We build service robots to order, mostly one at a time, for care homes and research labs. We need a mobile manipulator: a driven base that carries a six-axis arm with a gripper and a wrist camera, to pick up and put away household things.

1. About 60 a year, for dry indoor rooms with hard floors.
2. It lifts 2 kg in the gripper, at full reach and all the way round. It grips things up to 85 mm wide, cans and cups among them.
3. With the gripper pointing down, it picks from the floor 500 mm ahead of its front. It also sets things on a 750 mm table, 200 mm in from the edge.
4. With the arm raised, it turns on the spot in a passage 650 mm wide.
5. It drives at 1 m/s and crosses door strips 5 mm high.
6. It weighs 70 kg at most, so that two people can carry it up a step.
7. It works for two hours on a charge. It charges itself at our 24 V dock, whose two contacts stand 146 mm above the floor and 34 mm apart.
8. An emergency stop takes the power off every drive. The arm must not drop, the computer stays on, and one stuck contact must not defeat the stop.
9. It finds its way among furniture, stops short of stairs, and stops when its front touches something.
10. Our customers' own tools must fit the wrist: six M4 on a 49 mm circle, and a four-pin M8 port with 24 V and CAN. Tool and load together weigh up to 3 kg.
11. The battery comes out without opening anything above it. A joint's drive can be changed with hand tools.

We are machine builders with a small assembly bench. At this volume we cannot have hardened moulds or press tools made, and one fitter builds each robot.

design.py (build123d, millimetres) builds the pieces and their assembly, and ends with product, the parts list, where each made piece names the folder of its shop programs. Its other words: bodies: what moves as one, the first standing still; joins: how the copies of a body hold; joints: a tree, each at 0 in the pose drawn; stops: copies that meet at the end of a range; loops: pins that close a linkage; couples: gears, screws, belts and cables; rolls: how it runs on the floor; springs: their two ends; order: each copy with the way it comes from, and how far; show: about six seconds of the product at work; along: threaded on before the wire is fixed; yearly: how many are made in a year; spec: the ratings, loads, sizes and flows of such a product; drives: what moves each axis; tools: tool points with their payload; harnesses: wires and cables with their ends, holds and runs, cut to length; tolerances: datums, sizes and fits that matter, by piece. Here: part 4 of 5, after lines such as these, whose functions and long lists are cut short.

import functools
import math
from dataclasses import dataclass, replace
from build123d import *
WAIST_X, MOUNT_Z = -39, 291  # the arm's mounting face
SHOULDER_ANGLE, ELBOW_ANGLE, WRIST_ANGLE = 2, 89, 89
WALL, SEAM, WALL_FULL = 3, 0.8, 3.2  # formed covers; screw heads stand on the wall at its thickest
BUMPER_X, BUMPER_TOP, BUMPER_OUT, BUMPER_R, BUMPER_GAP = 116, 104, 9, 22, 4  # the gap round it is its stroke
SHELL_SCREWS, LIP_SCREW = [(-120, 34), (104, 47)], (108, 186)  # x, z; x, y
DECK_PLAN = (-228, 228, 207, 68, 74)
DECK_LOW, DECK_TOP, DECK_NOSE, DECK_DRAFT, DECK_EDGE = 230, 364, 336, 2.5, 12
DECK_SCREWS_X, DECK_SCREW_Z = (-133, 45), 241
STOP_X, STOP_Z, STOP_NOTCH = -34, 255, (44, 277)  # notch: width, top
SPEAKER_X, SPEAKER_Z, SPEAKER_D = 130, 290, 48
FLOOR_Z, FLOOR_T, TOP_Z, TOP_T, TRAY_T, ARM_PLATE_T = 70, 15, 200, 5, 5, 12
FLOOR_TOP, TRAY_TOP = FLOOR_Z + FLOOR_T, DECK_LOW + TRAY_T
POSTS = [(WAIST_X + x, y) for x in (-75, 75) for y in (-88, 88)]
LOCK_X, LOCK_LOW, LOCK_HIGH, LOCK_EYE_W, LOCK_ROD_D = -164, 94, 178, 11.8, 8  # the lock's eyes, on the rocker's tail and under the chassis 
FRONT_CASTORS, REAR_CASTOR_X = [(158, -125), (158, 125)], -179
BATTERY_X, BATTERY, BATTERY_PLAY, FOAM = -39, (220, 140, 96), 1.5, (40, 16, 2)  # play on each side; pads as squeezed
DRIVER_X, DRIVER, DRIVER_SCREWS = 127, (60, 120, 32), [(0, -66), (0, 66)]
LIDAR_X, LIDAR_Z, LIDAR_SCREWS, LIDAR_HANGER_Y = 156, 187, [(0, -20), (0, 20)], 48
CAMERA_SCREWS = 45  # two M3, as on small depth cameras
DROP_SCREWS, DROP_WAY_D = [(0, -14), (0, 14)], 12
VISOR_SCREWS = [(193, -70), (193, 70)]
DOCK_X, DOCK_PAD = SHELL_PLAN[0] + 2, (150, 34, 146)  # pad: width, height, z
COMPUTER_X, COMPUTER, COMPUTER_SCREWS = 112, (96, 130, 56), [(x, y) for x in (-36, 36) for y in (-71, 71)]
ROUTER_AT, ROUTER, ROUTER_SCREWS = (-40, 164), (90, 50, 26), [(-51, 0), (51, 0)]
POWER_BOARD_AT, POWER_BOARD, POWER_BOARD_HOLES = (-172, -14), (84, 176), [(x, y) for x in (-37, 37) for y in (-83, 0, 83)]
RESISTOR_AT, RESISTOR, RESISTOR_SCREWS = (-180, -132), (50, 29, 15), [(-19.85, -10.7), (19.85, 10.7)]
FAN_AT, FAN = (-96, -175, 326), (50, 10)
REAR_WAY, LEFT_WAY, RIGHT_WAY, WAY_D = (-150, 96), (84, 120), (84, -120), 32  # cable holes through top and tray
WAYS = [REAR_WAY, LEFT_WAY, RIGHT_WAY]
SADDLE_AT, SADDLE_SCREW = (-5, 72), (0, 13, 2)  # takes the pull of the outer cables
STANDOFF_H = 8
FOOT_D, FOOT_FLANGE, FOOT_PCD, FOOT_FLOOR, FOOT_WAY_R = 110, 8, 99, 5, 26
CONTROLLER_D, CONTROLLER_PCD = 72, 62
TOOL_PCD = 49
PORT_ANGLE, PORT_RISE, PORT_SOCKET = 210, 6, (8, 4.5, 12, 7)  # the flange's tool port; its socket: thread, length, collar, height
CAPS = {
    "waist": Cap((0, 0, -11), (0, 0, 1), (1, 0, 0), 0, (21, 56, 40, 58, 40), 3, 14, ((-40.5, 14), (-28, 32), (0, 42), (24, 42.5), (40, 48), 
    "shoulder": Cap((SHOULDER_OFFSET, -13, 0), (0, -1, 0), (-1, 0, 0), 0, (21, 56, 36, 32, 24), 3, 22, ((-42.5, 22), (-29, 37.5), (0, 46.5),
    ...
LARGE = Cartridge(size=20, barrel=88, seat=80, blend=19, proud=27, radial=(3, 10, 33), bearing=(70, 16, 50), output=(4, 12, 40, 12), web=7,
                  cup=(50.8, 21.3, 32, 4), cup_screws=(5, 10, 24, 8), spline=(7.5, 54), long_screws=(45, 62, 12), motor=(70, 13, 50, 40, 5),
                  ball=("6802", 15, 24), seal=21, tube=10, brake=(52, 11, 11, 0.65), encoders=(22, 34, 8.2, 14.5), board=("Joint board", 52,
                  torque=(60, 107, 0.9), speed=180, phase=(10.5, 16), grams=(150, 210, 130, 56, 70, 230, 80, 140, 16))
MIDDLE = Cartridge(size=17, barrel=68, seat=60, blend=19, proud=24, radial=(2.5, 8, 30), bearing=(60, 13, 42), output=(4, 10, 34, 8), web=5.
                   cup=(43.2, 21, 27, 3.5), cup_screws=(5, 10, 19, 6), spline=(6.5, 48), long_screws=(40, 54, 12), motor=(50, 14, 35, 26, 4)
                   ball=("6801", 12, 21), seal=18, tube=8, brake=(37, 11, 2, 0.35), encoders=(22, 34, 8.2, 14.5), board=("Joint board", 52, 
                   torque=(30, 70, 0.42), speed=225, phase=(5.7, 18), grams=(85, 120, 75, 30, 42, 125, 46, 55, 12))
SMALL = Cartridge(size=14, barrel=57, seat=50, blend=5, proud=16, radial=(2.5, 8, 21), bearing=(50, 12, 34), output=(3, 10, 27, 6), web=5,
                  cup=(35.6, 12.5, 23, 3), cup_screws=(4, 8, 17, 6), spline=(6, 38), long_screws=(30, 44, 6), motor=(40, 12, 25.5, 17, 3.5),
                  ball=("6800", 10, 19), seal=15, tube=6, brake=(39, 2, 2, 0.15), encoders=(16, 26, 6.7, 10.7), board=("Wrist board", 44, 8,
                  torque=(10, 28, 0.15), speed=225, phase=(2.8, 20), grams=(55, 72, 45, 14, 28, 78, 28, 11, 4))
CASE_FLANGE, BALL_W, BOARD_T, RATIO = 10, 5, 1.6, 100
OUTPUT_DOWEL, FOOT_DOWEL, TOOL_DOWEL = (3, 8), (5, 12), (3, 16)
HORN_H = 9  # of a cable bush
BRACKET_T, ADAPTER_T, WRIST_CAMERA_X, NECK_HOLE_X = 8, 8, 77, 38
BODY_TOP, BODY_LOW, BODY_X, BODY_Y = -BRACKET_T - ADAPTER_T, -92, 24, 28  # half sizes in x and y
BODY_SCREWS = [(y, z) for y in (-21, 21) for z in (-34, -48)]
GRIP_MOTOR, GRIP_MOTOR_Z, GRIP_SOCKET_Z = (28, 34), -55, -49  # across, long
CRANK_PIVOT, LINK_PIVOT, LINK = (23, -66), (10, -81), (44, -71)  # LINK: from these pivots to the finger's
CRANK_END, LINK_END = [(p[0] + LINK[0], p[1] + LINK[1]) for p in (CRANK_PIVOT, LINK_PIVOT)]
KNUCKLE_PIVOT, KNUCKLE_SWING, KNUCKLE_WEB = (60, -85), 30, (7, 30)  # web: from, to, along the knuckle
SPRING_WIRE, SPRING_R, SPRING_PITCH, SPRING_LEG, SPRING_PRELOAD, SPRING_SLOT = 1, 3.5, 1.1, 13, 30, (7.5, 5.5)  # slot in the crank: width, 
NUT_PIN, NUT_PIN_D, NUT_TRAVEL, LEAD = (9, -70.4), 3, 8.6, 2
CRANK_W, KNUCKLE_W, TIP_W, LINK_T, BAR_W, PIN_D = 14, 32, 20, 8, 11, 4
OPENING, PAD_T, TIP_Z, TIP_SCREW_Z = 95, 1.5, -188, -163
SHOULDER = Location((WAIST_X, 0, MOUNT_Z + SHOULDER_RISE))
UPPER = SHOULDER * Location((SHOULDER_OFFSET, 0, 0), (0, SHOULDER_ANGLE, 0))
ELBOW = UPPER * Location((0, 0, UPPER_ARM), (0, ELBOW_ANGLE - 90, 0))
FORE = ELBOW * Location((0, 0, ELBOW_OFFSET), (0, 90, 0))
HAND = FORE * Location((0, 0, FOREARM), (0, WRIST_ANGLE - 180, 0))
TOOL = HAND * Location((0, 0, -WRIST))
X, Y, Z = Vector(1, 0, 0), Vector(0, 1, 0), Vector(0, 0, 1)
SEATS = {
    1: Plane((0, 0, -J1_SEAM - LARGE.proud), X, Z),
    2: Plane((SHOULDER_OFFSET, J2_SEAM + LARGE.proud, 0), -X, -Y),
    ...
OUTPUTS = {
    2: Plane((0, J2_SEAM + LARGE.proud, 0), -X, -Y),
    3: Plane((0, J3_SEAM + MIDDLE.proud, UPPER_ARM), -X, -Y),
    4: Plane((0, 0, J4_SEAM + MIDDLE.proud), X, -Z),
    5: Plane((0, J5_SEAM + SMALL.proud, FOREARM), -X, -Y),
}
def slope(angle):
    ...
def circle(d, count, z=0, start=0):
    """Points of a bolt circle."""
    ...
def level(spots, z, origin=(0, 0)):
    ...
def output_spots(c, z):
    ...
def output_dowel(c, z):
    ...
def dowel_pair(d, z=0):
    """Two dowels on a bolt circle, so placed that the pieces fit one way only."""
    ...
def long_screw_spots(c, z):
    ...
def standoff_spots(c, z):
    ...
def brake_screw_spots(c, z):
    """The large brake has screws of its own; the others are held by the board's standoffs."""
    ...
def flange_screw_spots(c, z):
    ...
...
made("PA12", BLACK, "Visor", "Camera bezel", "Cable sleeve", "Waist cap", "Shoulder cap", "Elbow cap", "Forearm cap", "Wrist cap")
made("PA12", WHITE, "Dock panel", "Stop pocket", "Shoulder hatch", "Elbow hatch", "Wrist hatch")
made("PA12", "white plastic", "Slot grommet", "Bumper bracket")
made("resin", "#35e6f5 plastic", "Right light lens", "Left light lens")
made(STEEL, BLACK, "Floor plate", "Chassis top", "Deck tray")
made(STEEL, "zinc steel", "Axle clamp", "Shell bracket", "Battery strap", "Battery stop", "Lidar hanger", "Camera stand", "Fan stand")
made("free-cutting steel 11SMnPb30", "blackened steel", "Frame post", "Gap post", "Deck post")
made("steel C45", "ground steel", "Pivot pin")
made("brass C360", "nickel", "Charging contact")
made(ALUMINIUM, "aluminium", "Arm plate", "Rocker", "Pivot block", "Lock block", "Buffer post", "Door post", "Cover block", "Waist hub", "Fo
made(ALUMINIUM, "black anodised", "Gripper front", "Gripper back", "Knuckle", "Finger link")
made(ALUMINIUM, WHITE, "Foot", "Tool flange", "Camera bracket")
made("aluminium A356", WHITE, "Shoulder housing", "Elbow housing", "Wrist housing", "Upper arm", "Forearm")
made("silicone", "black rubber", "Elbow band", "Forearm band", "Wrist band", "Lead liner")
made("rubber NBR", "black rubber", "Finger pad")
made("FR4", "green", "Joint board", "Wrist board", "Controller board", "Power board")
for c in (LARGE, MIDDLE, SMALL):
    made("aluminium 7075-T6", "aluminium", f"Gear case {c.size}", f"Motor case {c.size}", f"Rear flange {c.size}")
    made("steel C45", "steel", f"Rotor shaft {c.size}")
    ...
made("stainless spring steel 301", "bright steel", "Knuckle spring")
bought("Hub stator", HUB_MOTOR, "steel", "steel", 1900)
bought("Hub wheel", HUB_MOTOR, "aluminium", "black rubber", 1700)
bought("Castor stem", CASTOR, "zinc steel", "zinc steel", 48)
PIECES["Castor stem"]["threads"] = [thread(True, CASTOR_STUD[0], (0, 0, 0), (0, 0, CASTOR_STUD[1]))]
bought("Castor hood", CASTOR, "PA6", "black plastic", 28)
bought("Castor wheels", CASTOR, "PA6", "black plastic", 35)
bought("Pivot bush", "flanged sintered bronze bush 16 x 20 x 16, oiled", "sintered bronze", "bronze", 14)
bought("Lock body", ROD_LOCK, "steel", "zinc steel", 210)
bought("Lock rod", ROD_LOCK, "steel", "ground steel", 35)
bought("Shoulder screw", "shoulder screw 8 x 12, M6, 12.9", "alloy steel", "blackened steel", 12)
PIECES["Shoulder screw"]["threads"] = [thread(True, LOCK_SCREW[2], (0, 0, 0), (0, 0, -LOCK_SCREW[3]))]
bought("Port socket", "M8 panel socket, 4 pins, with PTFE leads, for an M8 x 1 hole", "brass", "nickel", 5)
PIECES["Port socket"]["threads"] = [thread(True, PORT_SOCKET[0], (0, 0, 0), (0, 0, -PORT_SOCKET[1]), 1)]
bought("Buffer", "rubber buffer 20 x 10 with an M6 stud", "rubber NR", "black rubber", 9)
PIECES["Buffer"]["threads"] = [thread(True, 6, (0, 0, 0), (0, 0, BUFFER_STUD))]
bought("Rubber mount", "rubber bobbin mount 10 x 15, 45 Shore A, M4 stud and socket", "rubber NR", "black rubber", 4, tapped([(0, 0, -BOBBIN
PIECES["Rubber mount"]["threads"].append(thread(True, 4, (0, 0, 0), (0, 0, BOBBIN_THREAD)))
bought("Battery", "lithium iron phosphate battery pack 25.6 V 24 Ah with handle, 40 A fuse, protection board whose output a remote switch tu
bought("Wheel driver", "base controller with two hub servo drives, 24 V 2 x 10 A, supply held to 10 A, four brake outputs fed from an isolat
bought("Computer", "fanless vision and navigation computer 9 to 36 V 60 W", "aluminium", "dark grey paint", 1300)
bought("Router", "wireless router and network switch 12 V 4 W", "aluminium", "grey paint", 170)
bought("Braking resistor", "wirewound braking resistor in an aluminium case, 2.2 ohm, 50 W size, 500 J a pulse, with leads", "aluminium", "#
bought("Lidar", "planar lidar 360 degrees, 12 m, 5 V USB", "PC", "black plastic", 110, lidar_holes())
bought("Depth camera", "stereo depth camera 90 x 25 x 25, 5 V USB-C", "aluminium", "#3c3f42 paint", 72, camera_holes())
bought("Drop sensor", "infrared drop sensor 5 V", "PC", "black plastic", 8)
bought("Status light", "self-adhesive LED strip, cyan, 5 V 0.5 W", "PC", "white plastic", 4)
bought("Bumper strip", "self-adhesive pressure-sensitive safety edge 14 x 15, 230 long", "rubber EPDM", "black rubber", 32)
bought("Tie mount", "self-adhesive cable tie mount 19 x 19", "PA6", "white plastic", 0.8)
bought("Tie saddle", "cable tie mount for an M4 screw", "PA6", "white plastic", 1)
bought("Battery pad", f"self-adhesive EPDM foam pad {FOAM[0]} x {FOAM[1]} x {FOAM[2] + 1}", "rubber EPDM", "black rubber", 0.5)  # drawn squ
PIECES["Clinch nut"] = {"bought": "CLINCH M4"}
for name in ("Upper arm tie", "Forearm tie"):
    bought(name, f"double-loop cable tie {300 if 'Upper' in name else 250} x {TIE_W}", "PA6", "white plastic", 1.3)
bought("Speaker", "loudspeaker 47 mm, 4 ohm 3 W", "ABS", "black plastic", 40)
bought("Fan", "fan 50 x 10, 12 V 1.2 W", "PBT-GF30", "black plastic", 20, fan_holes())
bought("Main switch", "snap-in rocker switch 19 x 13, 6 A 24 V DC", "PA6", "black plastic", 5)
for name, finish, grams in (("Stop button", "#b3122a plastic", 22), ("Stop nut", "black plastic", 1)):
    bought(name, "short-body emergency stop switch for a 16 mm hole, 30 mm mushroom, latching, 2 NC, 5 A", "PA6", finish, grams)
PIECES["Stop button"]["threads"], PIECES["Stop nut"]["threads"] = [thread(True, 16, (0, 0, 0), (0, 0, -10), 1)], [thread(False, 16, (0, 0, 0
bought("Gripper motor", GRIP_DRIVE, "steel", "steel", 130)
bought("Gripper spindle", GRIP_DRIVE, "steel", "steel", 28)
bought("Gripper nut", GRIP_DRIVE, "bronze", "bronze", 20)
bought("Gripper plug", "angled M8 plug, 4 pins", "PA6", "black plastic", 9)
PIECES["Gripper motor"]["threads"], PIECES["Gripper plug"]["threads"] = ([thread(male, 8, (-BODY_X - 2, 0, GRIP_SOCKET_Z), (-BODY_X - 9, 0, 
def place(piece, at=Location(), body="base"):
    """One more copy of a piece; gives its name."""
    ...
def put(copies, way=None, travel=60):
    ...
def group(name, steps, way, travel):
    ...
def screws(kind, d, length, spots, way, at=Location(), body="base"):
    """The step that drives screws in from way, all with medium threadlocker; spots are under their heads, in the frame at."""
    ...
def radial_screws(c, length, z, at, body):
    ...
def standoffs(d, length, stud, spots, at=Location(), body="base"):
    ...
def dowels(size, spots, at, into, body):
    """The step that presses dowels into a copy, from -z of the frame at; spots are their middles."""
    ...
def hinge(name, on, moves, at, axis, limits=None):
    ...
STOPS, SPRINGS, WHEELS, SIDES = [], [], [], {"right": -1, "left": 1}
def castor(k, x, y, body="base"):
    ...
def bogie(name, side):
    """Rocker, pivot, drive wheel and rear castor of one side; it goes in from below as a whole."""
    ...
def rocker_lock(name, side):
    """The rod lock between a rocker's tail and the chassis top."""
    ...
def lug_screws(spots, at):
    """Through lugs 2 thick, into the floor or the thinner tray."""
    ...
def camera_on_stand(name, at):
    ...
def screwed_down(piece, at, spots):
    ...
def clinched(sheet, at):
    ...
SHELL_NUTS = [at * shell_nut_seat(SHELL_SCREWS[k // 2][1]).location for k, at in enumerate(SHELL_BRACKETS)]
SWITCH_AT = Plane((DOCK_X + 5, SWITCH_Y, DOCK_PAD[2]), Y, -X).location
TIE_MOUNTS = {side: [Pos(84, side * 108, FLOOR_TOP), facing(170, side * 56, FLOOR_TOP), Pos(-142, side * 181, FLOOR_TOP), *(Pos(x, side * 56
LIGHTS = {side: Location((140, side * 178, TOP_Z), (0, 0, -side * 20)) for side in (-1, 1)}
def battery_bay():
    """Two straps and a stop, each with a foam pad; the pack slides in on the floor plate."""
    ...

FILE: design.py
def chassis():
    steps = [put(floor := place("Floor plate", (0, 0, FLOOR_Z)))]
    steps += [castor(k, x, y) for k, (x, y) in enumerate(FRONT_CASTORS, 1)]
    for k, (at, nut) in enumerate(zip(SHELL_BRACKETS, SHELL_NUTS), 1):
        steps += group(f"bracket {k}", [put(bracket := place("Shell bracket", at)), clinched(bracket, nut)], -Z, 60)
    steps += [screws("Cap", 4, 8, under(SHELL_BRACKETS, SHELL_BRACKET_SCREWS, FLOOR_Z - 2), -Z)]
    steps += [put([place("Frame post", p) for p in level(POSTS, FLOOR_TOP)], Z), screws("Cap", 8, 25, level(POSTS, FLOOR_Z), -Z)]
    steps += [put([place("Door post", at) for at in DOOR_POSTS], Z), screws("Cap", 4, 25, level(DOOR_POST_SCREWS, FLOOR_Z), -Z)]
    for name, side in SIDES.items():
        steps += bogie(name, side)
    steps += battery_bay() + screwed_down("Wheel driver", (DRIVER_X, 0, FLOOR_TOP), DRIVER_SCREWS) + camera_on_stand("visor camera", VISOR_BRACKET)
    steps += [put([place("Drop sensor", at) for at in DROP_AT.values()], -Z), screws("Cap", 4, 8, under(DROP_AT.values(), DROP_SCREWS, FLOOR_Z - 2), -Z)]
    for side, mounts in TIE_MOUNTS.items():
        JOINS.append([place("Bumper strip", Location((0, 0, FLOOR_Z + FLOOR_T / 2), (90 - 90 * side, 0, 0))), floor, "glue"])
        steps.append(put(JOINS[-1][0], (X + Y * side).normalized(), 30))
        for at, on in zip(mounts, (floor, floor, floor, "Battery strap-1", "Battery strap-2")):
            JOINS.append([place("Tie mount", at), on, "glue"])
            steps.append(put(JOINS[-1][0], Z, 15))
    visor, sill = place("Visor"), place("Visor sill", end_wall(1, 0, BUMPER_TOP + BUMPER_GAP + SILL_H / 2).location)
    JOINS.append([sill, visor, "glue"])
    steps += group("visor", [put(visor), put(sill, X, 15)], X, 100) + [screws("Cap", 4, 10, level(VISOR_SCREWS, FLOOR_TOP + 4), Z)]
    top, lights = place("Chassis top", (0, 0, TOP_Z)), [place("Status light", at) for at in LIGHTS.values()]
    JOINS.extend([light, top, "glue"] for light in lights)
    hanger = place("Lidar hanger", Plane((LIDAR_X, 0, TOP_Z), Y, -Z).location)
    lidar = [put(hanger), *(clinched(hanger, Plane(p, X, -Z).location) for p in level(HANGER_SCREWS, TOP_Z - 2, (LIDAR_X, 0))),
             put(place("Lidar", (LIDAR_X, 0, LIDAR_Z)), Z), screws("Cap", 3, 6, level(LIDAR_SCREWS, LIDAR_Z - 2, (LIDAR_X, 0)), -Z)]
    lid = [put(top), put(lights, -Z), *group("lidar", lidar, -Z, 50), screws("Cap", 4, 10, level(HANGER_SCREWS, TOP_Z + TOP_T, (LIDAR_X, 0)), Z),
           put([place("Buffer post", p) for p in level(BUFFERS, BUFFER_POST_Z)], -Z), screws("Cap", 6, 16, level(BUFFERS, TOP_Z + TOP_T), Z), put([place("Buffer", p) for p in level(BUFFERS, BUFFER_POST_Z)], -Z)]
    lid += [put([place("Lock block", Location((LOCK_X, side * LOCK_BLOCK_Y, LOCK_HIGH), (0, 0, 90 - 90 * side))) for side in (-1, 1)], -Z), screws("Cap", 5, 16, level(LOCK_SCREWS, TOP_Z + TOP_T), Z)]
    steps += group("chassis lid", lid, Z, 110) + [screws("Sunk", 4, 12, level(DOOR_POST_SCREWS, TOP_Z + TOP_T), Z)]
    return steps + [step for name, side in SIDES.items() for step in rocker_lock(name, side)]


def door_screws(seats):
    return screws("Button", 4, 10, [seat.offset(WALL_FULL).origin for seat in seats], seats[0].z_dir)

def skirt():
    """The bumper hangs on four rubber mounts, a little clear of the strips; a knock from ahead or aside presses it on them."""
    bumper, brackets = place("Bumper"), [place("Bumper bracket", at) for at in BUMPER_BRACKETS]
    JOINS.extend([bracket, bumper, "glue"] for bracket in brackets)
    steps = [put([place("Rubber mount", p) for p in under(BUMPER_BRACKETS, [BUMPER_SEAT], FLOOR_Z)], -Z, 20)]
    steps += group("bumper", [put(bumper), *(put(bracket, heading(at, -X), 20) for bracket, at in zip(brackets, BUMPER_BRACKETS))], X, 130)
    steps.append(screws("Button", 4, 8, under(BUMPER_BRACKETS, [BUMPER_SEAT], BUMPER_SEAT[2]), -Z))
    for name, side in SIDES.items():
        shell, lens = place(f"{name.capitalize()} shell"), place(f"{name.capitalize()} light lens")
        JOINS.append([lens, shell, "glue"])
        steps += group(f"{name} side", [put(shell), put(lens, -Y * side)], Y * side, 140)
        steps += [door_screws(door_screw_seats(side, False)), screws("Button", 4, 8, [(LIP_SCREW[0], side * LIP_SCREW[1], TOP_Z + TOP_T + WALL_FULL)], Z)]
    return steps + [screws("Button", 4, 8, [(0, 0, -2 - WALL_FULL)], -Z, nut) for nut in SHELL_NUTS]


STOP_AT = Plane((STOP_X, STOP_PANEL_Y, STOP_Z), X, -Y).location
POWER_AT, DECK_MOUNT = Location((*POWER_BOARD_AT, TRAY_TOP + STANDOFF_H)), Pos(*SADDLE_AT, MOUNT_Z)


def deck():
    steps = [put([place("Gap post", p) for p in level(POSTS, TOP_Z + TOP_T)], Z), put(tray := place("Deck tray", (0, 0, DECK_LOW)), Z),
             put(sleeves := [place("Cable sleeve", p) for p in level(WAYS, TOP_Z)], Z), put([place("Deck post", p) for p in level(POSTS, TRAY_TOP)], Z),
             put(place("Arm plate", (0, 0, MOUNT_Z - ARM_PLATE_T)), Z), screws("Cap", 8, 110, level(POSTS, MOUNT_Z), Z)]
    JOINS.extend([sleeve, tray, "glue"] for sleeve in sleeves)
    steps += [put(place("Tie saddle", DECK_MOUNT), Z), screws("Button", 4, 8, [SADDLE_SCREW], Z, DECK_MOUNT)]
    steps += [standoffs(3, STANDOFF_H, 4.5, level(POWER_BOARD_HOLES, -STANDOFF_H), POWER_AT), put(place("Power board", POWER_AT), Z), screws("Cap", 3, 6, level(POWER_BOARD_HOLES, BOARD_T), Z, POWER_AT)]
    steps += [put(place("Braking resistor", (*RESISTOR_AT, TRAY_TOP)), Z), screws("Cap", 3, 6, level(RESISTOR_SCREWS, TRAY_TOP + 2, RESISTOR_AT), Z)]
    steps += screwed_down("Computer", (COMPUTER_X, 0, TRAY_TOP), COMPUTER_SCREWS) + screwed_down("Router", (*ROUTER_AT, TRAY_TOP), ROUTER_SCREWS) + camera_on_stand("deck camera", DECK_BRACKET)
    fan = [put(place("Fan stand", FAN_BRACKET)), put(place("Fan", facing(*FAN_AT)), -Y), screws("Cap", 3, 6, [(-2, y * 0.4 * FAN[0], FAN_RISE) for y in (-1, 1)], -X, FAN_BRACKET)]
    steps += group("fan", fan, Z, 60) + [lug_screws(UPRIGHT_SCREWS, FAN_BRACKET)]
    stop = [put(place("Stop pocket")), put(place("Stop button", STOP_AT), -Y), put(place("Stop nut", STOP_AT * Pos(0, 0, -3)), Y)]
    steps += group("stop", stop, Z, 60) + [screws("Cap", 4, 8, level(STOP_SCREWS, TRAY_TOP + 4), Z)]
    return steps + [put([place("Cover block", at) for at in COVER_BLOCKS], Z), screws("Cap", 4, 16, under(COVER_BLOCKS, [(BLOCK_SCREW, 0)], TRAY_TOP + BLOCK[1]), Z)]


def deck_wall(x, side, z):
    """A place on the inside of the deck's flank; its z looks outward."""
    return Plane((x, side * (DECK_PLAN[2] - WALL - deck_lean(z)), z), X, (0, side, slope(DECK_DRAFT))).location


def covers():
    front, speaker = place("Front cover"), place("Speaker", deck_wall(SPEAKER_X, -1, SPEAKER_Z))
    tongues = [place("Cover tongue", deck_wall(DECK_SCREWS_X[1], side, DECK_SCREW_Z) * turn) for side, turn in ((-1, Pos(0, 0, -WALL)), (1, Rot(180, 0, 0)))]
    JOINS.extend([copy, front, "glue"] for copy in [speaker, "Camera bezel-1", *tongues])
    nose = [put(front), put(place("Camera bezel"), -X), put([speaker, tongues[0]], Y), put(tongues[1], -Y)]
    rear, grommet = place("Rear cover"), place("Slot grommet")
    JOINS.append([grommet, rear, "glue"])
    steps = [{"group": "tail", "steps": [put(rear), put(grommet, -Z, 20)]}, {"put": ["@tail"], "path": [[0, 0, 44], [-340, 0, 0]]}, *group("nose", nose, X, 300)]
    return steps + [screws("Button", 4, 12, [(x, side * (DECK_PLAN[2] - deck_lean(DECK_SCREW_Z - 3.8)), DECK_SCREW_Z) for x in DECK_SCREWS_X], Y * side) for side in (-1, 1)]


# Arm joints: name, size, the housing's frame and body, the link on the output, and the range from the pose.
# These are the bare arm's ranges; on the deck and with this tool the controller stops before links meet
ARM = {
    1: ("waist", LARGE, SHOULDER, "shoulder", "base", [-178, 178]),
    2: ("shoulder", LARGE, SHOULDER, "shoulder", "upper arm", [-178 - SHOULDER_ANGLE, 178 - SHOULDER_ANGLE]),
    3: ("elbow", MIDDLE, ELBOW, "elbow", "upper arm", [-145 - ELBOW_ANGLE, 178 - ELBOW_ANGLE]),
    4: ("forearm roll", MIDDLE, ELBOW, "elbow", "forearm", [-178, 178]),
    5: ("wrist pitch", SMALL, HAND, "wrist", "forearm", [-178 - WRIST_ANGLE, 178 - WRIST_ANGLE]),
    6: ("tool roll", SMALL, HAND, "wrist", "tool", [-360, 360]),
}
CARTRIDGE_AT = {j: ARM[j][2] * SEATS[j].location * Rot(0, 0, -60 * (j == 5)) for j in ARM}  # joint 5's socket is turned toward joint 6
OUTPUT_AT = CARTRIDGE_AT | {j: at * OUTPUTS[j].location for j, at in ((2, UPPER), (3, UPPER), (5, FORE))}
BUSH_AT = {j: OUTPUT_AT[j] * Rot(0, 0, 180 * (j in (1, 3, 5))) for j in range(1, 6)}  # the bus bends away from the horn
ELECTRICS = {j: {} for j in ARM}


def cartridge(j):
    """Builds joint j aside, slides it into its housing and screws it there."""
    name, c, _, fixed, output, limits = ARM[j]
    at, rotor = CARTRIDGE_AT[j], f"{name} rotor"
    back = heading(at, Z)

    def part(piece, body, z=0):
        return place(f"{piece} {c.size}", (OUTPUT_AT[j] if body == output else at) * Pos(0, 0, z), body)

    case, stator, flange, seal = part("Motor case", fixed), part("Stator", fixed), part("Rear flange", fixed), part("Shaft seal", fixed)
    shaft, magnets, wave = part("Rotor shaft", rotor), part("Rotor", rotor), part("Wave generator", rotor)
    ring, cup, tube, spline = part("Output ring", output), part("Flexspline", output), part("Wire tube", output), part("Circular spline", fixed)
    balls = [[part("Ball bearing outer", fixed, z), part("Ball bearing inner", rotor, z)] for z in c.ball_z]
    encoders, brake, disc = [part("Motor encoder", rotor), part("Output encoder", output)], part("Brake", fixed), part("Brake disc", rotor)
    liner = place("Lead liner", at * Pos(c.lead_r, 0, c.back_z), fixed)
    JOINS.extend([[liner, flange, "glue"], [stator, case, "glue"], [magnets, shaft, "glue"], [wave, shaft, "press"], [seal, case, "press"], [tube, ring, "glue"], [encoders[0], shaft, "glue"], [encoders[1], tube, "glue"],
                  [disc, shaft, "press"], [balls[1][0], flange, "press"], [balls[0][1], shaft, "press"], [balls[1][1], shaft, "press"]])
    # Each bearing is pressed by the ring that is tight, and the shaft's other end is always free to stand on the press.
    shield = [put(flange), put(balls[1], back), put(liner, back, 15)]
    spindle = [put(shaft), put(magnets, back), put(balls[0], -back), *group(f"{name} end shield", shield, back, 40), put([brake, disc], back)]
    if c is LARGE:
        spindle.append(screws("Cap", 2.5, 16, brake_screw_spots(c, c.back_z + c.brake[1]), Z, at, fixed))
    seat = c.back_z + c.brake[2]
    spindle.append(standoffs(2.5, round(c.board_z - seat), 5.5, standoff_spots(c, seat), at, fixed))
    motor = [put(case), put(seal, -back), put(stator, back), put(part("Wave washer", fixed), back), *group(rotor, spindle, back, 70),
             screws("Cap", 2, 8, flange_screw_spots(c, c.back_z), Z, at, fixed), put(wave, -back)]
    steps = [put([ring, part("Output race", fixed)]), dowels(OUTPUT_DOWEL, [output_dowel(c, 0)], OUTPUT_AT[j], ring, output), put(cup, back),
             screws("Cap", *c.cup_screws[:2], circle(*c.cup_screws[2:], c.bearing[1] + c.cup[3]), Z, OUTPUT_AT[j], output),
             put(tube, back), put(part("Gear case", fixed), back, 100), put(spline, back, 100), *group(f"{name} motor", motor, back, 100),
             screws("Cap", 3, c.long_screws[0], long_screw_spots(c, 5), -Z, at, fixed)]
    ELECTRICS[j] |= {"stator": stator, "brake": brake, "board": place(c.board[0], at * Pos(0, 0, c.board_z), fixed)}
    steps += [put(encoders[0], back), put(encoders[1], back), put(part("Tube guard", fixed), back, 20),
              put(ELECTRICS[j]["board"], back), screws("Cap", 2.5, 6, standoff_spots(c, c.board_z + BOARD_T), Z, at, fixed)]
    # In odd joints the output is on the link before, and the housing turns round it.
    axis = back if j == 1 else -back
    hinge(name, *((output, fixed) if j % 2 else (fixed, output)), at.position, axis, limits)
    hinge(rotor, fixed, rotor, at.position, axis)
    COUPLES.append({"follows": rotor, "drive": name, "ratio": RATIO if j % 2 else -RATIO, "between": [wave, cup], "unit": True})
    DRIVES.append({"joint": name, "by": [stator, magnets], "rated": c.torque[0], "peak": c.torque[1], "speed": c.speed, "brake": True})
    return group(f"{name} cartridge", steps, -back, 110) + radial_screws(c, *c.radial[1:], at, fixed)


def output_screws(j, link_copy):
    """Screws the output's link to joint j, and lines the cable's hole in it."""
    c, body = ARM[j][1], ARM[j][4]
    ELECTRICS[j]["bush"] = place(f"Cable bush {c.size}", BUSH_AT[j], body)
    JOINS.append([ELECTRICS[j]["bush"], link_copy, "glue"])
    return [screws("Cap", *c.output[:2], output_spots(c, -c.web), -Z, OUTPUT_AT[j], body), put(JOINS[-1][0], heading(OUTPUT_AT[j], -Z))]


FOOT_AT = Location((WAIST_X, 0, MOUNT_Z))
CONTROLLER_AT = FOOT_AT * Pos(0, 0, FOOT_FLOOR + STANDOFF_H)


def arm():
    along, down = heading(FORE, Z), heading(HAND, -Z)
    steps = [dowels(FOOT_DOWEL, dowel_pair(FOOT_PCD), FOOT_AT * Rot(0, 180, 0), "Arm plate-1", "base")]
    steps += [put(place("Foot", FOOT_AT), Z), screws("Cap", 5, 16, circle(FOOT_PCD, 6, FOOT_FLANGE), Z, FOOT_AT), standoffs(3, STANDOFF_H, 4.5, circle(CONTROLLER_PCD, 3, FOOT_FLOOR, 60), FOOT_AT),
             put(place("Controller board", CONTROLLER_AT), Z, 100), screws("Cap", 3, 6, circle(CONTROLLER_PCD, 3, BOARD_T, 60), Z, CONTROLLER_AT)]
    shoulder = [put(place("Shoulder housing", SHOULDER, "shoulder")), *cartridge(1), *cartridge(2), put(place("Waist hub", CARTRIDGE_AT[1]), -Z), *output_screws(1, "Waist hub-1")]
    steps += group("shoulder module", shoulder, Z, 80) + radial_screws(LARGE, 8, WAIST_HUB_SCREW_Z, CARTRIDGE_AT[1], "base")
    steps += [put(place("Upper arm", UPPER, "upper arm"), Y), *output_screws(2, "Upper arm-1")]
    elbow = [put(place("Elbow housing", ELBOW, "elbow")), *cartridge(3), *cartridge(4), put(place("Forearm hub", CARTRIDGE_AT[4], "forearm"), along), *output_screws(4, "Forearm hub-1")]
    steps += group("elbow module", elbow, -Y, 60) + output_screws(3, "Upper arm-1")
    flange = [put(place("Tool flange", CARTRIDGE_AT[6], "tool")),
              put(place("Port socket", CARTRIDGE_AT[6] * PORT.location, "tool"), heading(CARTRIDGE_AT[6], PORT.z_dir), 15)]
    wrist = [put(place("Wrist housing", HAND, "wrist")), *cartridge(6), *group("flange", flange, down, 60),
             screws("Sunk", 3, 12, output_spots(SMALL, TOOL_SCREW_Z), -Z, CARTRIDGE_AT[6], "tool"), *cartridge(5)]
    forearm = [put(place("Forearm", FORE, "forearm")), *group("wrist module", wrist, -Y, 60), *output_screws(5, "Forearm-1")]
    steps += group("forearm module", forearm, along, 60) + radial_screws(MIDDLE, 8, FOREARM_HUB_SCREW_Z, CARTRIDGE_AT[4], "forearm")
    for piece, j, at in (("Shoulder hatch", 2, UPPER), ("Elbow hatch", 3, UPPER), ("Wrist hatch", 5, FORE)):
        spots = [p - Z * CAP_SEAT for p in hatch_screw_spots(ARM[j][1])]
        steps += [put(place(piece, at, ARM[j][4]), Y, 70), screws("Cap", 2, 6, spots, -Z, at * OUTPUTS[j].location, ARM[j][4]) | {"travel": 50}]
    for j, cap in enumerate(CAPS, 1):
        at, body = ARM[j][2] * rim_plane(cap).location, ARM[j][3]
        steps += [put(place(f"{cap.capitalize()} cap", at, body), heading(at, Z)), screws("Cap", 2, 6, level(cap_screw_spots(cap), CAP_SEAT), Z, at, body)]
    PIECES["Cap screw M2x6"]["finish"] = "blackened steel"
    for piece, j, z, on, body in (("Elbow band", 4, MIDDLE.radial[2], "Elbow housing", "elbow"), ("Forearm band", 4, 0, "Forearm", "forearm"),
                                  ("Wrist band", 6, SMALL.radial[2], "Wrist housing", "wrist"), ("Wrist band", 6, 8.5, "Tool flange", "tool")):
        JOINS.append([place(piece, CARTRIDGE_AT[j] * Pos(0, 0, z), body), f"{on}-1", "press"])
        steps.append({"put": JOINS[-1][:1], "in_place": "opened"})
    for link_name, at in (("Upper arm", UPPER), ("Forearm", FORE)):
        JOINS.append([place(f"{link_name} tie", at, link_name.lower()), f"{link_name}-1", "tie"])
        steps.append({"put": JOINS[-1][:1], "in_place": "tied"})
    return steps


WRIST_CAMERA_AT = TOOL * Location((WRIST_CAMERA_X, 0, -BRACKET_T), (0, 90, 0))
FORK = (Vector(0, *NUT_PIN) - Vector(0, *CRANK_PIVOT)).normalized()


def pins(length, spots, at, body, d=PIN_D):
    name = f"Pin {d}x{length}"
    PIECES[name] = {"bought": f"ISO2338 {d}x{length}"}
    return [place(name, at * Plane(p, z_dir=X).location, body) for p in across(-length / 2, spots)]


def finger(name, at):
    """One five-bar linkage: crank, sprung knuckle, finger and a pair of links. Gives its steps."""
    crank_body, knuckle_body, link_body, finger_body = (f"{name} {part}" for part in ("crank", "knuckle", "link", "finger"))
    x, y, crank_at, knuckle_at = heading(at, X), heading(at, Y), at * CRANK_FRAME.location, at * KNUCKLE_FRAME.location
    crank, knuckle, carrier = place("Crank", crank_at, crank_body), place("Knuckle", knuckle_at, knuckle_body), place("Finger", at, finger_body)
    spring = place("Knuckle spring", crank_at * Plane(Y * CRANK_LENGTH, Y, X).location, crank_body)
    tip, pad = place("Fingertip", at, finger_body), place("Finger pad", at * Plane((0, TIP_Y, TIP_Z + TIP_W / 2), X, -Y).location, finger_body)
    links = [place("Finger link", at * Plane((side * LINK_X, *LINK_PIVOT), (0, *LINK), X * side).location, link_body) for side in (-1, 1)]
    knuckle_pins, (pivot,) = pins(KNUCKLE_W, [KNUCKLE_PIVOT, CRANK_END], at, knuckle_body), pins(PIVOT_PINS[CRANK_PIVOT], [CRANK_PIVOT], at, "tool")
    link_pins = pins(30, [LINK_END], at, link_body) + pins(PIVOT_PINS[LINK_PIVOT], [LINK_PIVOT], at, link_body)
    JOINS.extend([[pad, tip, "glue"]] + [[pin, knuckle, "press"] for pin in knuckle_pins] + [[pin, link, "press"] for pin in link_pins for link in links])
    hinge(crank_body, "tool", crank_body, crank_at.position, x)
    hinge(knuckle_body, crank_body, knuckle_body, knuckle_at.position, x, [0, KNUCKLE_SWING])
    hinge(finger_body, knuckle_body, finger_body, point(at, (0, *CRANK_END)), x)
    hinge(link_body, "tool", link_body, point(at, (0, *LINK_PIVOT)), x)
    STOPS.extend({"joint": knuckle_body, "at": angle, "between": [knuckle, crank]} for angle in (0, KNUCKLE_SWING))
    SPRINGS.append({"copy": spring, "from": [crank_body, xyz(point(crank_at, (-SPRING_HEIGHT / 2, CRANK_LENGTH - SPRING_LEG, -SPRING_R)))],
                    "to": [knuckle_body, xyz(point(knuckle_at, (SPRING_HEIGHT / 2, SPRING_LEG, -SPRING_R)))]})
    LOOPS.extend([{"between": [crank_body, "nut"], "type": "slot", "at": xyz(point(at, (0, *NUT_PIN))), "axis": xyz(x), "along": xyz(heading(at, FORK))},
                  {"between": [link_body, finger_body], "at": xyz(point(at, (0, *LINK_END))), "axis": xyz(x)}])
    return [put(crank), put(spring, heading(crank_at, Y)), put(knuckle, heading(knuckle_at, Y)), put(carrier, heading(at, -Z)), put(knuckle_pins, x), put(link_pins[0], x), put(links[0], -x), put(links[1], x),
            put([link_pins[1], pivot], x), put(tip, y), screws("Cap", 2.5, 8, [(side, TIP_LAP + 3, TIP_SCREW_Z) for side in TIP_SCREWS], Y, at, finger_body), put(pad, -y)]


def tool():
    x, down, half_turn = heading(TOOL, X), heading(TOOL, -Z), TOOL * Rot(0, 0, 180)
    drive = [place("Gripper motor", TOOL, "tool"), place("Gripper spindle", TOOL, "spindle"), place("Gripper nut", TOOL, "nut")]
    nut_pins = pins(20, both_sides([NUT_PIN]), TOOL, "nut", NUT_PIN_D)
    JOINS.extend([pin, drive[2], "press"] for pin in nut_pins)
    JOINTS.append({"name": "grip", "type": "slide", "on": "tool", "moves": "nut", "at": xyz(point(TOOL, (0, 0, NUT_PIN[1]))), "axis": xyz(-down), "range": [0, NUT_TRAVEL]})
    hinge("spindle", "tool", "spindle", point(TOOL, (0, 0, GRIP_MOTOR_Z)), -down)
    COUPLES.append({"follows": "spindle", "drive": "grip", "ratio": -360 / LEAD, "between": drive[1:], "unit": True})
    DRIVES.append({"joint": "grip", "by": drive[:2], "rated": 500, "peak": 700, "speed": 10, "brake": True})
    works = [put(drive), put(nut_pins, x)]
    for name, at in (("left", TOOL), ("right", half_turn)):
        works += group(f"{name} finger", finger(name, at), heading(at, -FORK), 40)
    hand = [put(place("Gripper back", half_turn, "tool")), *group("gripper works", works, x, 60)]
    hand += [put(place("Gripper front", TOOL, "tool"), x), screws("Cap", 3, 20, across(BODY_SEAT, BODY_SCREWS), X, half_turn, "tool")]
    eye = [put(place("Camera bracket", TOOL, "tool")), put(place("Depth camera", WRIST_CAMERA_AT, "tool"), down),
           screws("Button", 3, 12, [(WRIST_CAMERA_X, y * CAMERA_SCREWS / 2, 0) for y in (-1, 1)], Z, TOOL, "tool")]
    adapter = [put(place("Tool adapter", TOOL, "tool")), dowels(TOOL_DOWEL, dowel_pair(TOOL_PCD, BRACKET_T / 2), TOOL * Rot(0, 180, 0), "Tool adapter-1", "tool")]
    steps = [*group("wrist camera", eye, down, 40), *group("adapter", adapter, down, 60), screws("Cap", 4, 20, circle(TOOL_PCD, 6, ADAPTER_SEAT), -Z, TOOL, "tool"), *group("gripper", hand, down, 40)]
    steps += [screws("Button", 3, 10, tab_screw_spots(side, BODY_Y + TAB_T), Y * side, TOOL, "tool") for side in (-1, 1)]
    return steps + [put(place("Gripper plug", TOOL, "tool"), -x, 20)]


def battery():
    pack, panel, switch = place("Battery", (BATTERY_X, 0, FLOOR_TOP)), place("Dock panel"), place("Main switch", SWITCH_AT)
    contacts = [place("Charging contact", Plane((DOCK_X, y, DOCK_PAD[2]), Y, X).location) for y in CONTACT_Y]
    JOINS.extend([[switch, panel, "snap"]] + [[contact, panel, "glue"] for contact in contacts])
    terminals = screws("Button", 3, 4, [(DOCK_X + 7.8, y, DOCK_PAD[2]) for y in CONTACT_Y], X)  # over ring terminals
    door = group("dock", [put(panel), put(contacts, -X), put(switch, -X), terminals], -X, 90)
    return [put(pack, -X, 310), *door, door_screws(door_screw_seats(-1, True) + door_screw_seats(1, True))]


DOWELLED = {"Foot": dowel_pair(FOOT_PCD, 3), "Arm plate": [p + X * WAIST_X for p in dowel_pair(FOOT_PCD, ARM_PLATE_T - 3)], "Tool flange": dowel_pair(TOOL_PCD, TOOL_FACE + 2),
            "Camera bracket": dowel_pair(TOOL_PCD, -BRACKET_T / 2), "Tool adapter": dowel_pair(TOOL_PCD, -BRACKET_T - 2)}
ORDER = chassis() + skirt() + deck() + arm() + tool() + covers() + battery()


# ================================================================ wiring
# Rails:  BAT           battery, 25.6 V; the main switch enables its output; 30 A fuse on the power board
#         DRIVES        behind the stop relays K1 and K2, which lie in series
#                       above 30.7 V a chopper switches the 2.2 ohm braking resistor across it, which then takes 430 W
#         +24V_ARM      from DRIVES, 15 A: controller board and joints 1 to 4; a 5 A fuse on the last for the wrist
#         +24V_PORT     from the wrist's supply, 1 A fuse on joint 6's board: the flange's tool port, with the CAN pair
#         +24V_WHEELS   from DRIVES, 15 A: wheel driver, which also gives the 5 V for its sensors and lights
#         RUN_ARM       behind the stop relays K1 and K4, 2 A: the six brakes' coils, and the enable pin of each joint's gate driver
#         RUN_BASE      behind K1 and K4, 2 A: the wheel driver's stop input, which feeds the wheels' brakes and the rockers' locks
#         +24V_GRIPPER  from DRIVES, 2 A: the gripper, whose own brake holds it
#         +24V_PC       5 A fuse: computer, and by USB the lidar and three cameras
#         +12V          2 A converter: router and fan
# Each joint's motor, brake and two encoders: the board on its own cartridge, harnesses "<joint> motor" and "<joint> brake".
# Hub motors and their brakes: wheel driver, "<side> wheel". Drop sensors, bumper strips, lights, rocker locks: wheel driver, "<side> sensors".
# The battery's gauge reports charge and charging current to the computer on the RS485 line: "battery gauge", "serial".
# Either contact of the stop button cuts DRIVES and both RUN rails. No motor can feed these back, so all torque goes off and springs close brakes and locks.
# The controller shares ARM_AMPS among the joints; one joint at its rated torque and speed takes 13 A at most.
ARM_AMPS, WRIST_AMPS, WHEEL_AMPS, GRIPPER_AMPS, COMPUTER_AMPS, BOARD_AMPS = 14, 4.5, 10, 1, 2.5, 0.5
PORT_AMPS, PORT_PIN = 0.6, 4  # the flange's tool port, on the fused pin of joint 6's outlet
RUN_AMPS = 1.5  # on each RUN rail; they are part of the arm's and the wheels' share
BATTERY_AMPS = ARM_AMPS + WHEEL_AMPS + GRIPPER_AMPS + COMPUTER_AMPS + BOARD_AMPS
CUT = {  # free lengths
    "waist motor": [48], "waist brake": [38], "shoulder motor": [48], "shoulder brake": [38], "elbow motor": [24], "elbow brake": [36],
    "forearm roll motor": [24], "forearm roll brake": [36], "wrist pitch motor": [15], "wrist pitch brake": [18], "tool roll motor": [15],
    "tool roll brake": [18], "waist bus": [130, 180], "shoulder bus": [95], "elbow bus": [415, 233, 155], "forearm roll bus": [95],
    "wrist pitch bus": [375, 153, 110, 20], "tool roll bus": [50], "tool port": [165], "battery": [275], "battery gauge": [290], "braking resistor": [150],
    "base run": [465], "arm run": [210], "main switch": [135], "charging": [145, 145], "wheel supply": [452], "arm supply": [225],
    "computer supply": [280], "serial": [260], "router supply": [150], "fan": [130], "stop button": [165], "wheel bus": [245],
    **{f"{side} wheel": [155, 90] for side in SIDES}, **{f"{side} sensors": [205, 90, 75, 165, 125, 220, 175, 245, 105, 215] for side in SIDES},
    "lidar": [300], "visor camera": [425], "deck camera": [135], "speaker": [150], "network": [120], "arm network": [215],
    "tool": [710, 630, 525, 525, 950, 175, 380], "gripper tail": [145],
}
HARNESSES = []


def harness(name, after, ends, runs, holds=None, cover=None, **contents):
    """Adds a harness; each 0 in its runs takes the next of its cut lengths. A cover is for the first run."""
    lengths = iter(CUT.get(name, ()))
    runs = [[p if isinstance(p, str) else next(lengths, 0) if isinstance(p, int) else xyz(p) for p in run] for run in runs]
    HARNESSES.append({"name": name, "after": after, "ends": ends, "holds": holds or {}, "runs": [{"via": runs[0], "cover": cover}, *runs[1:]] if cover else runs} | contents)


def end(copy, by, at, p, out, row=None, **words):
    return {"on": copy, "by": by, "at": xyz(point(at, p)), "out": xyz(heading(at, out))} | ({"row": xyz(heading(at, row))} if row else {}) | words


def socket(copy, sockets, name, **words):
    piece, number = copy.rsplit("-", 1)
    return end(copy, sockets[name][0], PLACES[piece][int(number) - 1], *sockets[name][1:], **words)


def header(copy, ref, **words):
    return {"board": copy, "ref": ref} | words


def tie(at, bundle, piece="Tie mount"):
    return {"tie": f"{piece}-{PLACES[piece].index(at) + 1}", "at": xyz(point(at, (0, 0, MOUNT_H + bundle / 2))), "along": xyz(heading(at, X))}


def path(at, *points):
    return [point(at, p) for p in points]


def motor_leads(j):
    """Three phases soldered to the joint's board, from above where they rise outside it; the brake's leads pass its notch."""
    name, c = ARM[j][:2]
    at, parts, top, (amps, gauge) = CARTRIDGE_AT[j], ELECTRICS[j], c.board_z + BOARD_T, c.phase
    ends = {"drive": header(parts["board"], "J3", out=xyz(heading(at, Z if c is LARGE else -Z))), "motor": end(parts["stator"], "lead", at, (c.lead_r, 0, c.flange_z - 1), Z)}
    arch = path(at, (c.lead_r - 5.5, 0, top + 9), (c.lead_r, 0, top)) if c is LARGE else []
    harness(f"{name} motor", parts["board"], ends, [["drive", 0, *arch, "motor"]],
            wires=[[net, f"drive.{k}", f"motor.{k}", f"AWG{gauge} PTFE {colour}", amps] for k, (net, colour) in enumerate(PHASE_COLOURS.items(), 1)])
    notch = at * Rot(0, 0, c.board[4])
    if c is SMALL:
        lead, points = end(parts["brake"], "lead", notch, (21, 0, c.back_z + 6), Z), [(19, 0, top + 6)]
    else:
        r = c.brake[0] / 2
        lead, points = end(parts["brake"], "lead", notch, (r, 0, c.back_z + 7), X), [(23, 0, top + 12), (25.5, 0, top), (r + 5, 0, c.back_z + 11)]
    harness(f"{name} brake", parts["board"], {"drive": header(parts["board"], "J4", out=xyz(heading(at, Z))), "brake": lead}, [["drive", 0, *path(notch, *points), "brake"]],
            wires=[[net, f"drive.{k}", f"brake.{k}", f"AWG{28 if c is SMALL else 24} PTFE {colour}", 0.3]
                   for k, net, colour in ((1, "RUN", "red"), (2, "BRAKE", "black"))])


PHASE_COLOURS = {"U": "yellow", "V": "green", "W": "blue"}
# The bus: colour and Nano-Fit pins of each net, as far as joint 4, at that joint's outlet, and in the wrist.
BUS = {"+24V": ("red", (1, 2, 3), 10, 6), "GND": ("black", (6, 7, 8), 8, 5), "CANH": ("yellow", (4,), 4, 1), "CANL": ("green", (9,), 9, 2), "RUN": ("orange", (5,), 5, 3)}


def horn_tie(j, bundle):
    """The tie on joint j's cable bush; it is reached through the hatch, or with the link drawn off."""
    c, at = ARM[j][1], BUSH_AT[j]
    return {"tie": ELECTRICS[j]["bush"], "at": xyz(point(at, (0, c.tube / 2 - 0.4 - bundle / 2, 3 - c.web - HORN_H))), "along": xyz(heading(at, Z))}

def bus(j, laid, runs, gauge, amps, holds=None, cover=None):
    """A lead with a latched plug at each end, to joint j from the board before it; three wires share each pole, and the CAN pair is twisted.
    It is crimped on the bench. Where it passes a hollow shaft, its contacts click into their housing afterwards, and come out again with the release tool."""
    ends = {"out": header(ELECTRICS[j - 1]["board"] if j > 1 else "Controller board-1", "J2", keyed="natural housing"),
            "in": header(ELECTRICS[j]["board"], "J1", keyed="black housing", fitted_in_place=bool(j % 2), after="@shoulder module" if j < 3 else "@elbow module")}
    wires = [[net, f"out.{pin}", f"in.{pin}", f"AWG{gauge if len(pins) > 1 else 26} PTFE {colour}", round(amps / 3, 2) if len(pins) > 1 else RUN_AMPS if net == "RUN" else 0.05]
             for net, (colour, pins, _, _) in BUS.items() for pin in pins]
    harness(f"{ARM[j][0]} bus", laid, ends, runs, holds, cover, wires=wires)


def wrist_bus(j, laid, runs, amps, holds=None, cover=None):
    """The thinner bus behind joint 4's fuse: a tail that stays on joint j's board, with a plug for the board before it."""
    ends = {"out": header(ELECTRICS[j - 1]["board"], "J2", keyed="natural housing", fitted_in_place=j == 5, after="@forearm module" if j == 5 else "@wrist module"),
            "in": header(ELECTRICS[j]["board"], "J1", out=xyz(heading(CARTRIDGE_AT[j], Z)))}
    wires = [["+24V_FUSED>+24V" if (j, k) == (5, 1) else net, f"out.{outlet if j == 5 else pin}", f"in.{k}", f"AWG{26 if k > 2 else 22} PTFE {colour}", amps if k < 3 else 0.2 if net == "RUN" else 0.05]
             for k, (net, (colour, _, outlet, pin)) in enumerate(BUS.items(), 1)]
    harness(f"{ARM[j][0]} bus", laid, ends, runs, holds, cover, wires=wires)


def over_board(j, *points):
    return path(CARTRIDGE_AT[j] * Pos(0, 0, ARM[j][1].board_z + BOARD_T), *points)


def through_tube(j):
    """From the board down the wire tube to the output."""
    c = ARM[j][1]
    return path(CARTRIDGE_AT[j], (0, 0, c.board_z - 10), (0, 0, 5), (0, 0, -c.web - 2))


def into_tube(j, side):
    """An arch from the bus's inlet (side 1) or outlet (-1) into the wire tube, and down it."""
    return over_board(j, (10, side * 11.5, 7), (13, side * 7.5, 13), (8, side * 2.5, 16), (2, 0, 12), (0, 0, 4)) + through_tube(j)


def arm_wiring():
    for j in ARM:
        motor_leads(j)
    # The loop in the foot and the slack in the forearm let each module be drawn off until its plug or tie can be reached.
    loop = path(FOOT_AT, (-10, -23, 42), (-26, -10, 42), (-24, 12, 36), (-8, 20, 31), (0, 9, 34), (0, -1, 45))
    bus(1, "Controller board-1", [["out", 0, *loop, "waist", 0, *into_tube(1, 1)[::-1], "in"]], 20, ARM_AMPS, {"waist": horn_tie(1, 4.4) | {"after": ELECTRICS[1]["bush"]}})
    bus(2, "@shoulder module", [["out", 0, *path(SHOULDER, (12, -15, 5), (24, -19, 7), (37, -15, -3), (50, -18, -12)), *over_board(2, (18, 12, 7)), "in"]], 20, 13)
    bus(3, "@elbow module", [["shoulder", 0, *path(UPPER, (0, 114, 14), (0, 112, 70), (0, 95, 200), (0, 92, 325), (0, 96, 368)), "elbow"],
                             ["out", 0, *into_tube(2, -1), "shoulder"], ["elbow", 0, *into_tube(3, 1)[::-1], "in"]], 22, 12, {"shoulder": horn_tie(2, 4.6), "elbow": horn_tie(3, 4.6)}, "braid")
    bus(4, "@elbow module", [["out", 0, *path(ELBOW, (-12, -31, 12), (-8, -33, 21), (-6, -27, 30), (-6, -19, 38)), *over_board(4, (16, 12.5, 6)), "in"]], 22, 9)
    # Silicone on the flank of the outlet's socket keeps the twist off the solder joints.
    potting = {"by": "glue", "on": ELECTRICS[5]["board"], "at": xyz(over_board(5, (-9.2, 2.8, 6.8))[0]), "along": xyz(heading(CARTRIDGE_AT[5], Vector(0.25, 0.15, 0.96)))}
    wrist_bus(5, "@forearm module", [["elbow", 0, *path(FORE, (16, 0, 140), (-18, 8, 175), (0, 40, 230), (0, 62, 320), (0, 74, 394)), "wrist"], ["out", 0, *into_tube(4, -1), "elbow"],
                                     ["wrist", 0, *through_tube(5)[::-1], *over_board(5, (0, 0, 7), (-1, 0.5, 11), (-4, 1.8, 12.8), (-7.5, 3, 11.5)), "potting", 0, *over_board(5, (-12.3, -6, 4), (-10.6, 0.5, 2.6)), "in"]],
              WRIST_AMPS, {"elbow": horn_tie(4, 3.4) | {"after": ELECTRICS[3]["bush"]}, "wrist": horn_tie(5, 3.4), "potting": potting}, "braid")
    wrist_bus(6, "@tool roll cartridge", [["out", 0, *path(HAND, (3, -18, -28), (-1, -8, -28), (-9, -5, -27)), "in"]], 3.5)
    # The tool port's four fine leads cross the flange's recess and rise through joint 6's wire tube.
    aside = CARTRIDGE_AT[6] * Rot(0, 0, PORT_ANGLE)
    ends = {"out": header(ELECTRICS[6]["board"], "J2", keyed="natural housing", fitted_in_place=True), "port": end("Port socket-1", "lead", PLACES["Port socket"][0], (-1.5, 0, -PORT_SOCKET[1]), -Z, Y, pitch=0.9)}
    nets = [("+24V_PORT", PORT_PIN, "red", PORT_AMPS)] + [(net, BUS[net][3], BUS[net][0], amps) for net, amps in (("CANH", 0.05), ("GND", PORT_AMPS), ("CANL", 0.05))]
    harness("tool port", "@flange", ends, [["out", 0, *over_board(6, (11, 15, 7), (11, 8, 12), (5, 2.5, 13), (0.5, 0, 9), (0, 0, 4)), *through_tube(6)[:2], *path(aside, (0, 0, -3), (4, 0, -9.5), (12, 0, -10.5)), "port"]],
            wires=[[net, f"out.{pin}", f"port.{k}", f"AWG26 PTFE {colour}", amps] for k, (net, pin, colour, amps) in enumerate(nets, 1)])


def pair(net, a, b, size, amps):
    """Plus and ground between two plugs; a and b name each with its plus and its ground pin."""
    return [[name, f"{a[0]}.{a[k]}", f"{b[0]}.{b[k]}", f"{size} {colour}", amps] for k, name, colour in ((1, net, "red"), (2, "GND", "black"))]


def serial_wires(a, b):
    return [[net, f"{a}.{k}", f"{b}.{k}", f"AWG26 {colour}", 0.05] for k, (net, colour) in enumerate((("A", "white"), ("B", "blue"), ("GND", "black")), 1)]


def rise(way, dx=0, dy=0):
    """Up through a cable sleeve."""
    return [(way[0] + dx, way[1] + dy, z) for z in (TOP_Z - 6, TRAY_TOP + 6)]


def power_wiring():
    board = "Power board-1"
    harness("battery", board, {"pack": socket("Battery-1", BATTERY_SOCKETS, "out", after="Battery-1"), "board": header(board, "J1", keyed="pins on the board, sleeves on the battery")},
            [["pack", 0, (-186, 56, 162), (-184, 84, 158), (-156, 96, 170), *rise(REAR_WAY), (-151, 98, 280), (-152, 80, 298), "board"]],
            wires=pair("BAT", ("pack", 2, 1), ("board", 2, 1), "AWG12 silicone", BATTERY_AMPS))
    harness("battery gauge", board, {"pack": socket("Battery-1", BATTERY_SOCKETS, "gauge", keyed="labelled", after="Battery-1"), "board": header(board, "J12", keyed="labelled")},
            [["pack", 0, (-168, 30, 152), (-176, 60, 144), (-168, 92, 150), *rise(REAR_WAY, 4, 7), (-142, 98, 264), (-138, 66, 272), "board"]], cover="twisted", wires=serial_wires("pack", "board"))
    harness("braking resistor", "Braking resistor-1", {"board": header(board, "J13", keyed="labelled"), "unit": end("Braking resistor-1", "lead", PLACES["Braking resistor"][0], (RESISTOR[0] / 2, 0, 7), X)},
            [["board", 0, (-157, -50, 286), (-146, -100, 280), (-134, -124, 256), "unit"]],
            wires=[["DRIVES", "board.2", "unit.1", "AWG16 silicone red", 4.8], ["DUMP", "board.1", "unit.2", "AWG16 silicone white", 4.8]])
    harness("base run", "Wheel driver-1", {"driver": socket("Wheel driver-1", DRIVER_SOCKETS, "stop"), "board": header(board, "J11", keyed="labelled", after=board)},
            [["driver", 0, (121, -62, 150), (92, -116, 168), *rise(RIGHT_WAY, 0, -6), (58, -126, 248), (8, -118, 240), (-70, -64, 240), (-118, -54, 262), (-146, -56, 270), "board"]],
            wires=pair("RUN_BASE", ("board", 1, 2), ("driver", 1, 2), "AWG22 silicone", RUN_AMPS))
    harness("arm run", "Controller board-1", {"board": header(board, "J10", keyed="labelled"), "arm": header("Controller board-1", "J4", keyed="labelled")},  # it returns by the arm's supply
            [["board", 0, (-130, 25, 268), (-100, 16, 258), (-45, 4, 260), *path(FOOT_AT, (17, 1, 0), (29, 1, 12), (26, 1, 30), (19, 0, 33)), "arm"]],
            wires=[["RUN_ARM>RUN", "board.1", "arm.1", "AWG22 silicone orange", RUN_AMPS]])
    harness("main switch", "Battery-1", {"pack": socket("Battery-1", BATTERY_SOCKETS, "switch"), "switch": end("Main switch-1", "spade 4.8", SWITCH_AT, (0, 0, -SWITCH_DEPTH), -Z, X, pitch=7)},
            [["pack", 0, (-180, -2, 178), (-195, 12, 185), (-178, 30, 175), (-178, 26, 152), "switch"]], wires=pair("ENABLE", ("pack", 1, 2), ("switch", 1, 2), "AWG22 silicone", 0.01))
    rings = {name: end(f"Charging contact-{k}", "ring M3", Location(), (DOCK_X + 7, y, DOCK_PAD[2]), -Z, X) for k, (name, y) in enumerate(zip(("plus", "minus"), CONTACT_Y), 1)}
    harness("charging", "Battery-1", rings | {"pack": socket("Battery-1", BATTERY_SOCKETS, "charge", keyed="labelled")},
            [["pack", 0, (-176, y, 178), (-194, y, 176), (-192, y, 135), (-208, y, 118), name] for name, y in zip(rings, CONTACT_Y)],
            wires=[["CHARGE", "pack.2", "plus.1", "AWG18 silicone red", 8], ["GND", "pack.1", "minus.1", "AWG18 silicone black", 8]])
    harness("wheel supply", "Wheel driver-1", {"driver": socket("Wheel driver-1", DRIVER_SOCKETS, "supply"), "board": header(board, "J3", keyed="labelled", after=board)},
            [["driver", 0, (108, -62, 155), (86, -112, 172), *rise(RIGHT_WAY, -5), (55, -118, 250), (10, -108, 240), (-70, -45, 240), (-115, -16, 260), (-131, -7, 275), "board"]],
            wires=pair("+24V_WHEELS", ("board", 2, 1), ("driver", 2, 1), "AWG16 silicone", WHEEL_AMPS))
    harness("arm supply", "Controller board-1", {"board": header(board, "J2", keyed="labelled"), "arm": header("Controller board-1", "J1", keyed="labelled")},
            [["board", 0, (-130, 12, 275), (-100, 6, 262), (-45, -3, 265), *path(FOOT_AT, (17, -3, 0), (30, -4, 14), (30, -5, 37), (22, -9, 48)), "arm"]],
            wires=pair("+24V_ARM>+24V", ("board", 2, 1), ("arm", 2, 1), "AWG16 PTFE", ARM_AMPS))
    harness("computer supply", "Computer-1", {"board": header(board, "J4"), "unit": socket("Computer-1", COMPUTER_SOCKETS, "supply")},
            [["board", 0, (-130, -42, 274), (-100, -45, 252), (20, -70, 240), (56, -76, 240), (75, -92, 250), "unit"]], wires=pair("+24V_PC", ("board", 1, 3), ("unit", 1, 3), "AWG20 silicone", COMPUTER_AMPS))
    harness("serial", "Computer-1", {"board": header(board, "J9"), "unit": socket("Computer-1", COMPUTER_SOCKETS, "serial", keyed="labelled")},
            [["board", 0, (-127, -60, 266), (-60, -62, 258), (20, -68, 258), (56, -74, 266), (76, -86, 272), "unit"]], cover="twisted",
            wires=serial_wires("board", "unit"))
    harness("router supply", "Router-1", {"board": header(board, "J5"), "unit": socket("Router-1", ROUTER_SOCKETS, "supply")},
            [["board", 0, (-136, 48, 272), (-129, 85, 258), (-116, 140, 248), "unit"]], wires=pair("+12V", ("board", 1, 2), ("unit", 1, 2), "AWG22 silicone", 0.4))
    harness("fan", "@fan", {"board": header(board, "J6", keyed="labelled"), "unit": end("Fan-1", "lead", Location(FAN_AT), (-FAN[0] / 2, -5, -15), -X)},
            [["board", 0, (-152, -108, 285), (-136, -170, 310), "unit"]], wires=pair("+12V", ("board", 1, 2), ("unit", 1, 2), "AWG26", 0.1))
    harness("stop button", "@stop", {"board": header(board, "J7"), "stop": end("Stop button-1", "solder", STOP_AT, (0, 0, -28), -Z, X, pitch=3)},
            [["board", 0, (-134, -92, 268), (-110, -112, 255), (-48, -118, 252), "stop"]],
            wires=[[net, f"board.{k}", f"stop.{k}", "AWG24 silicone yellow", 0.1] for k, net in enumerate(("+24V_AUX", "STOP1", "+24V_AUX", "STOP2"), 1)])
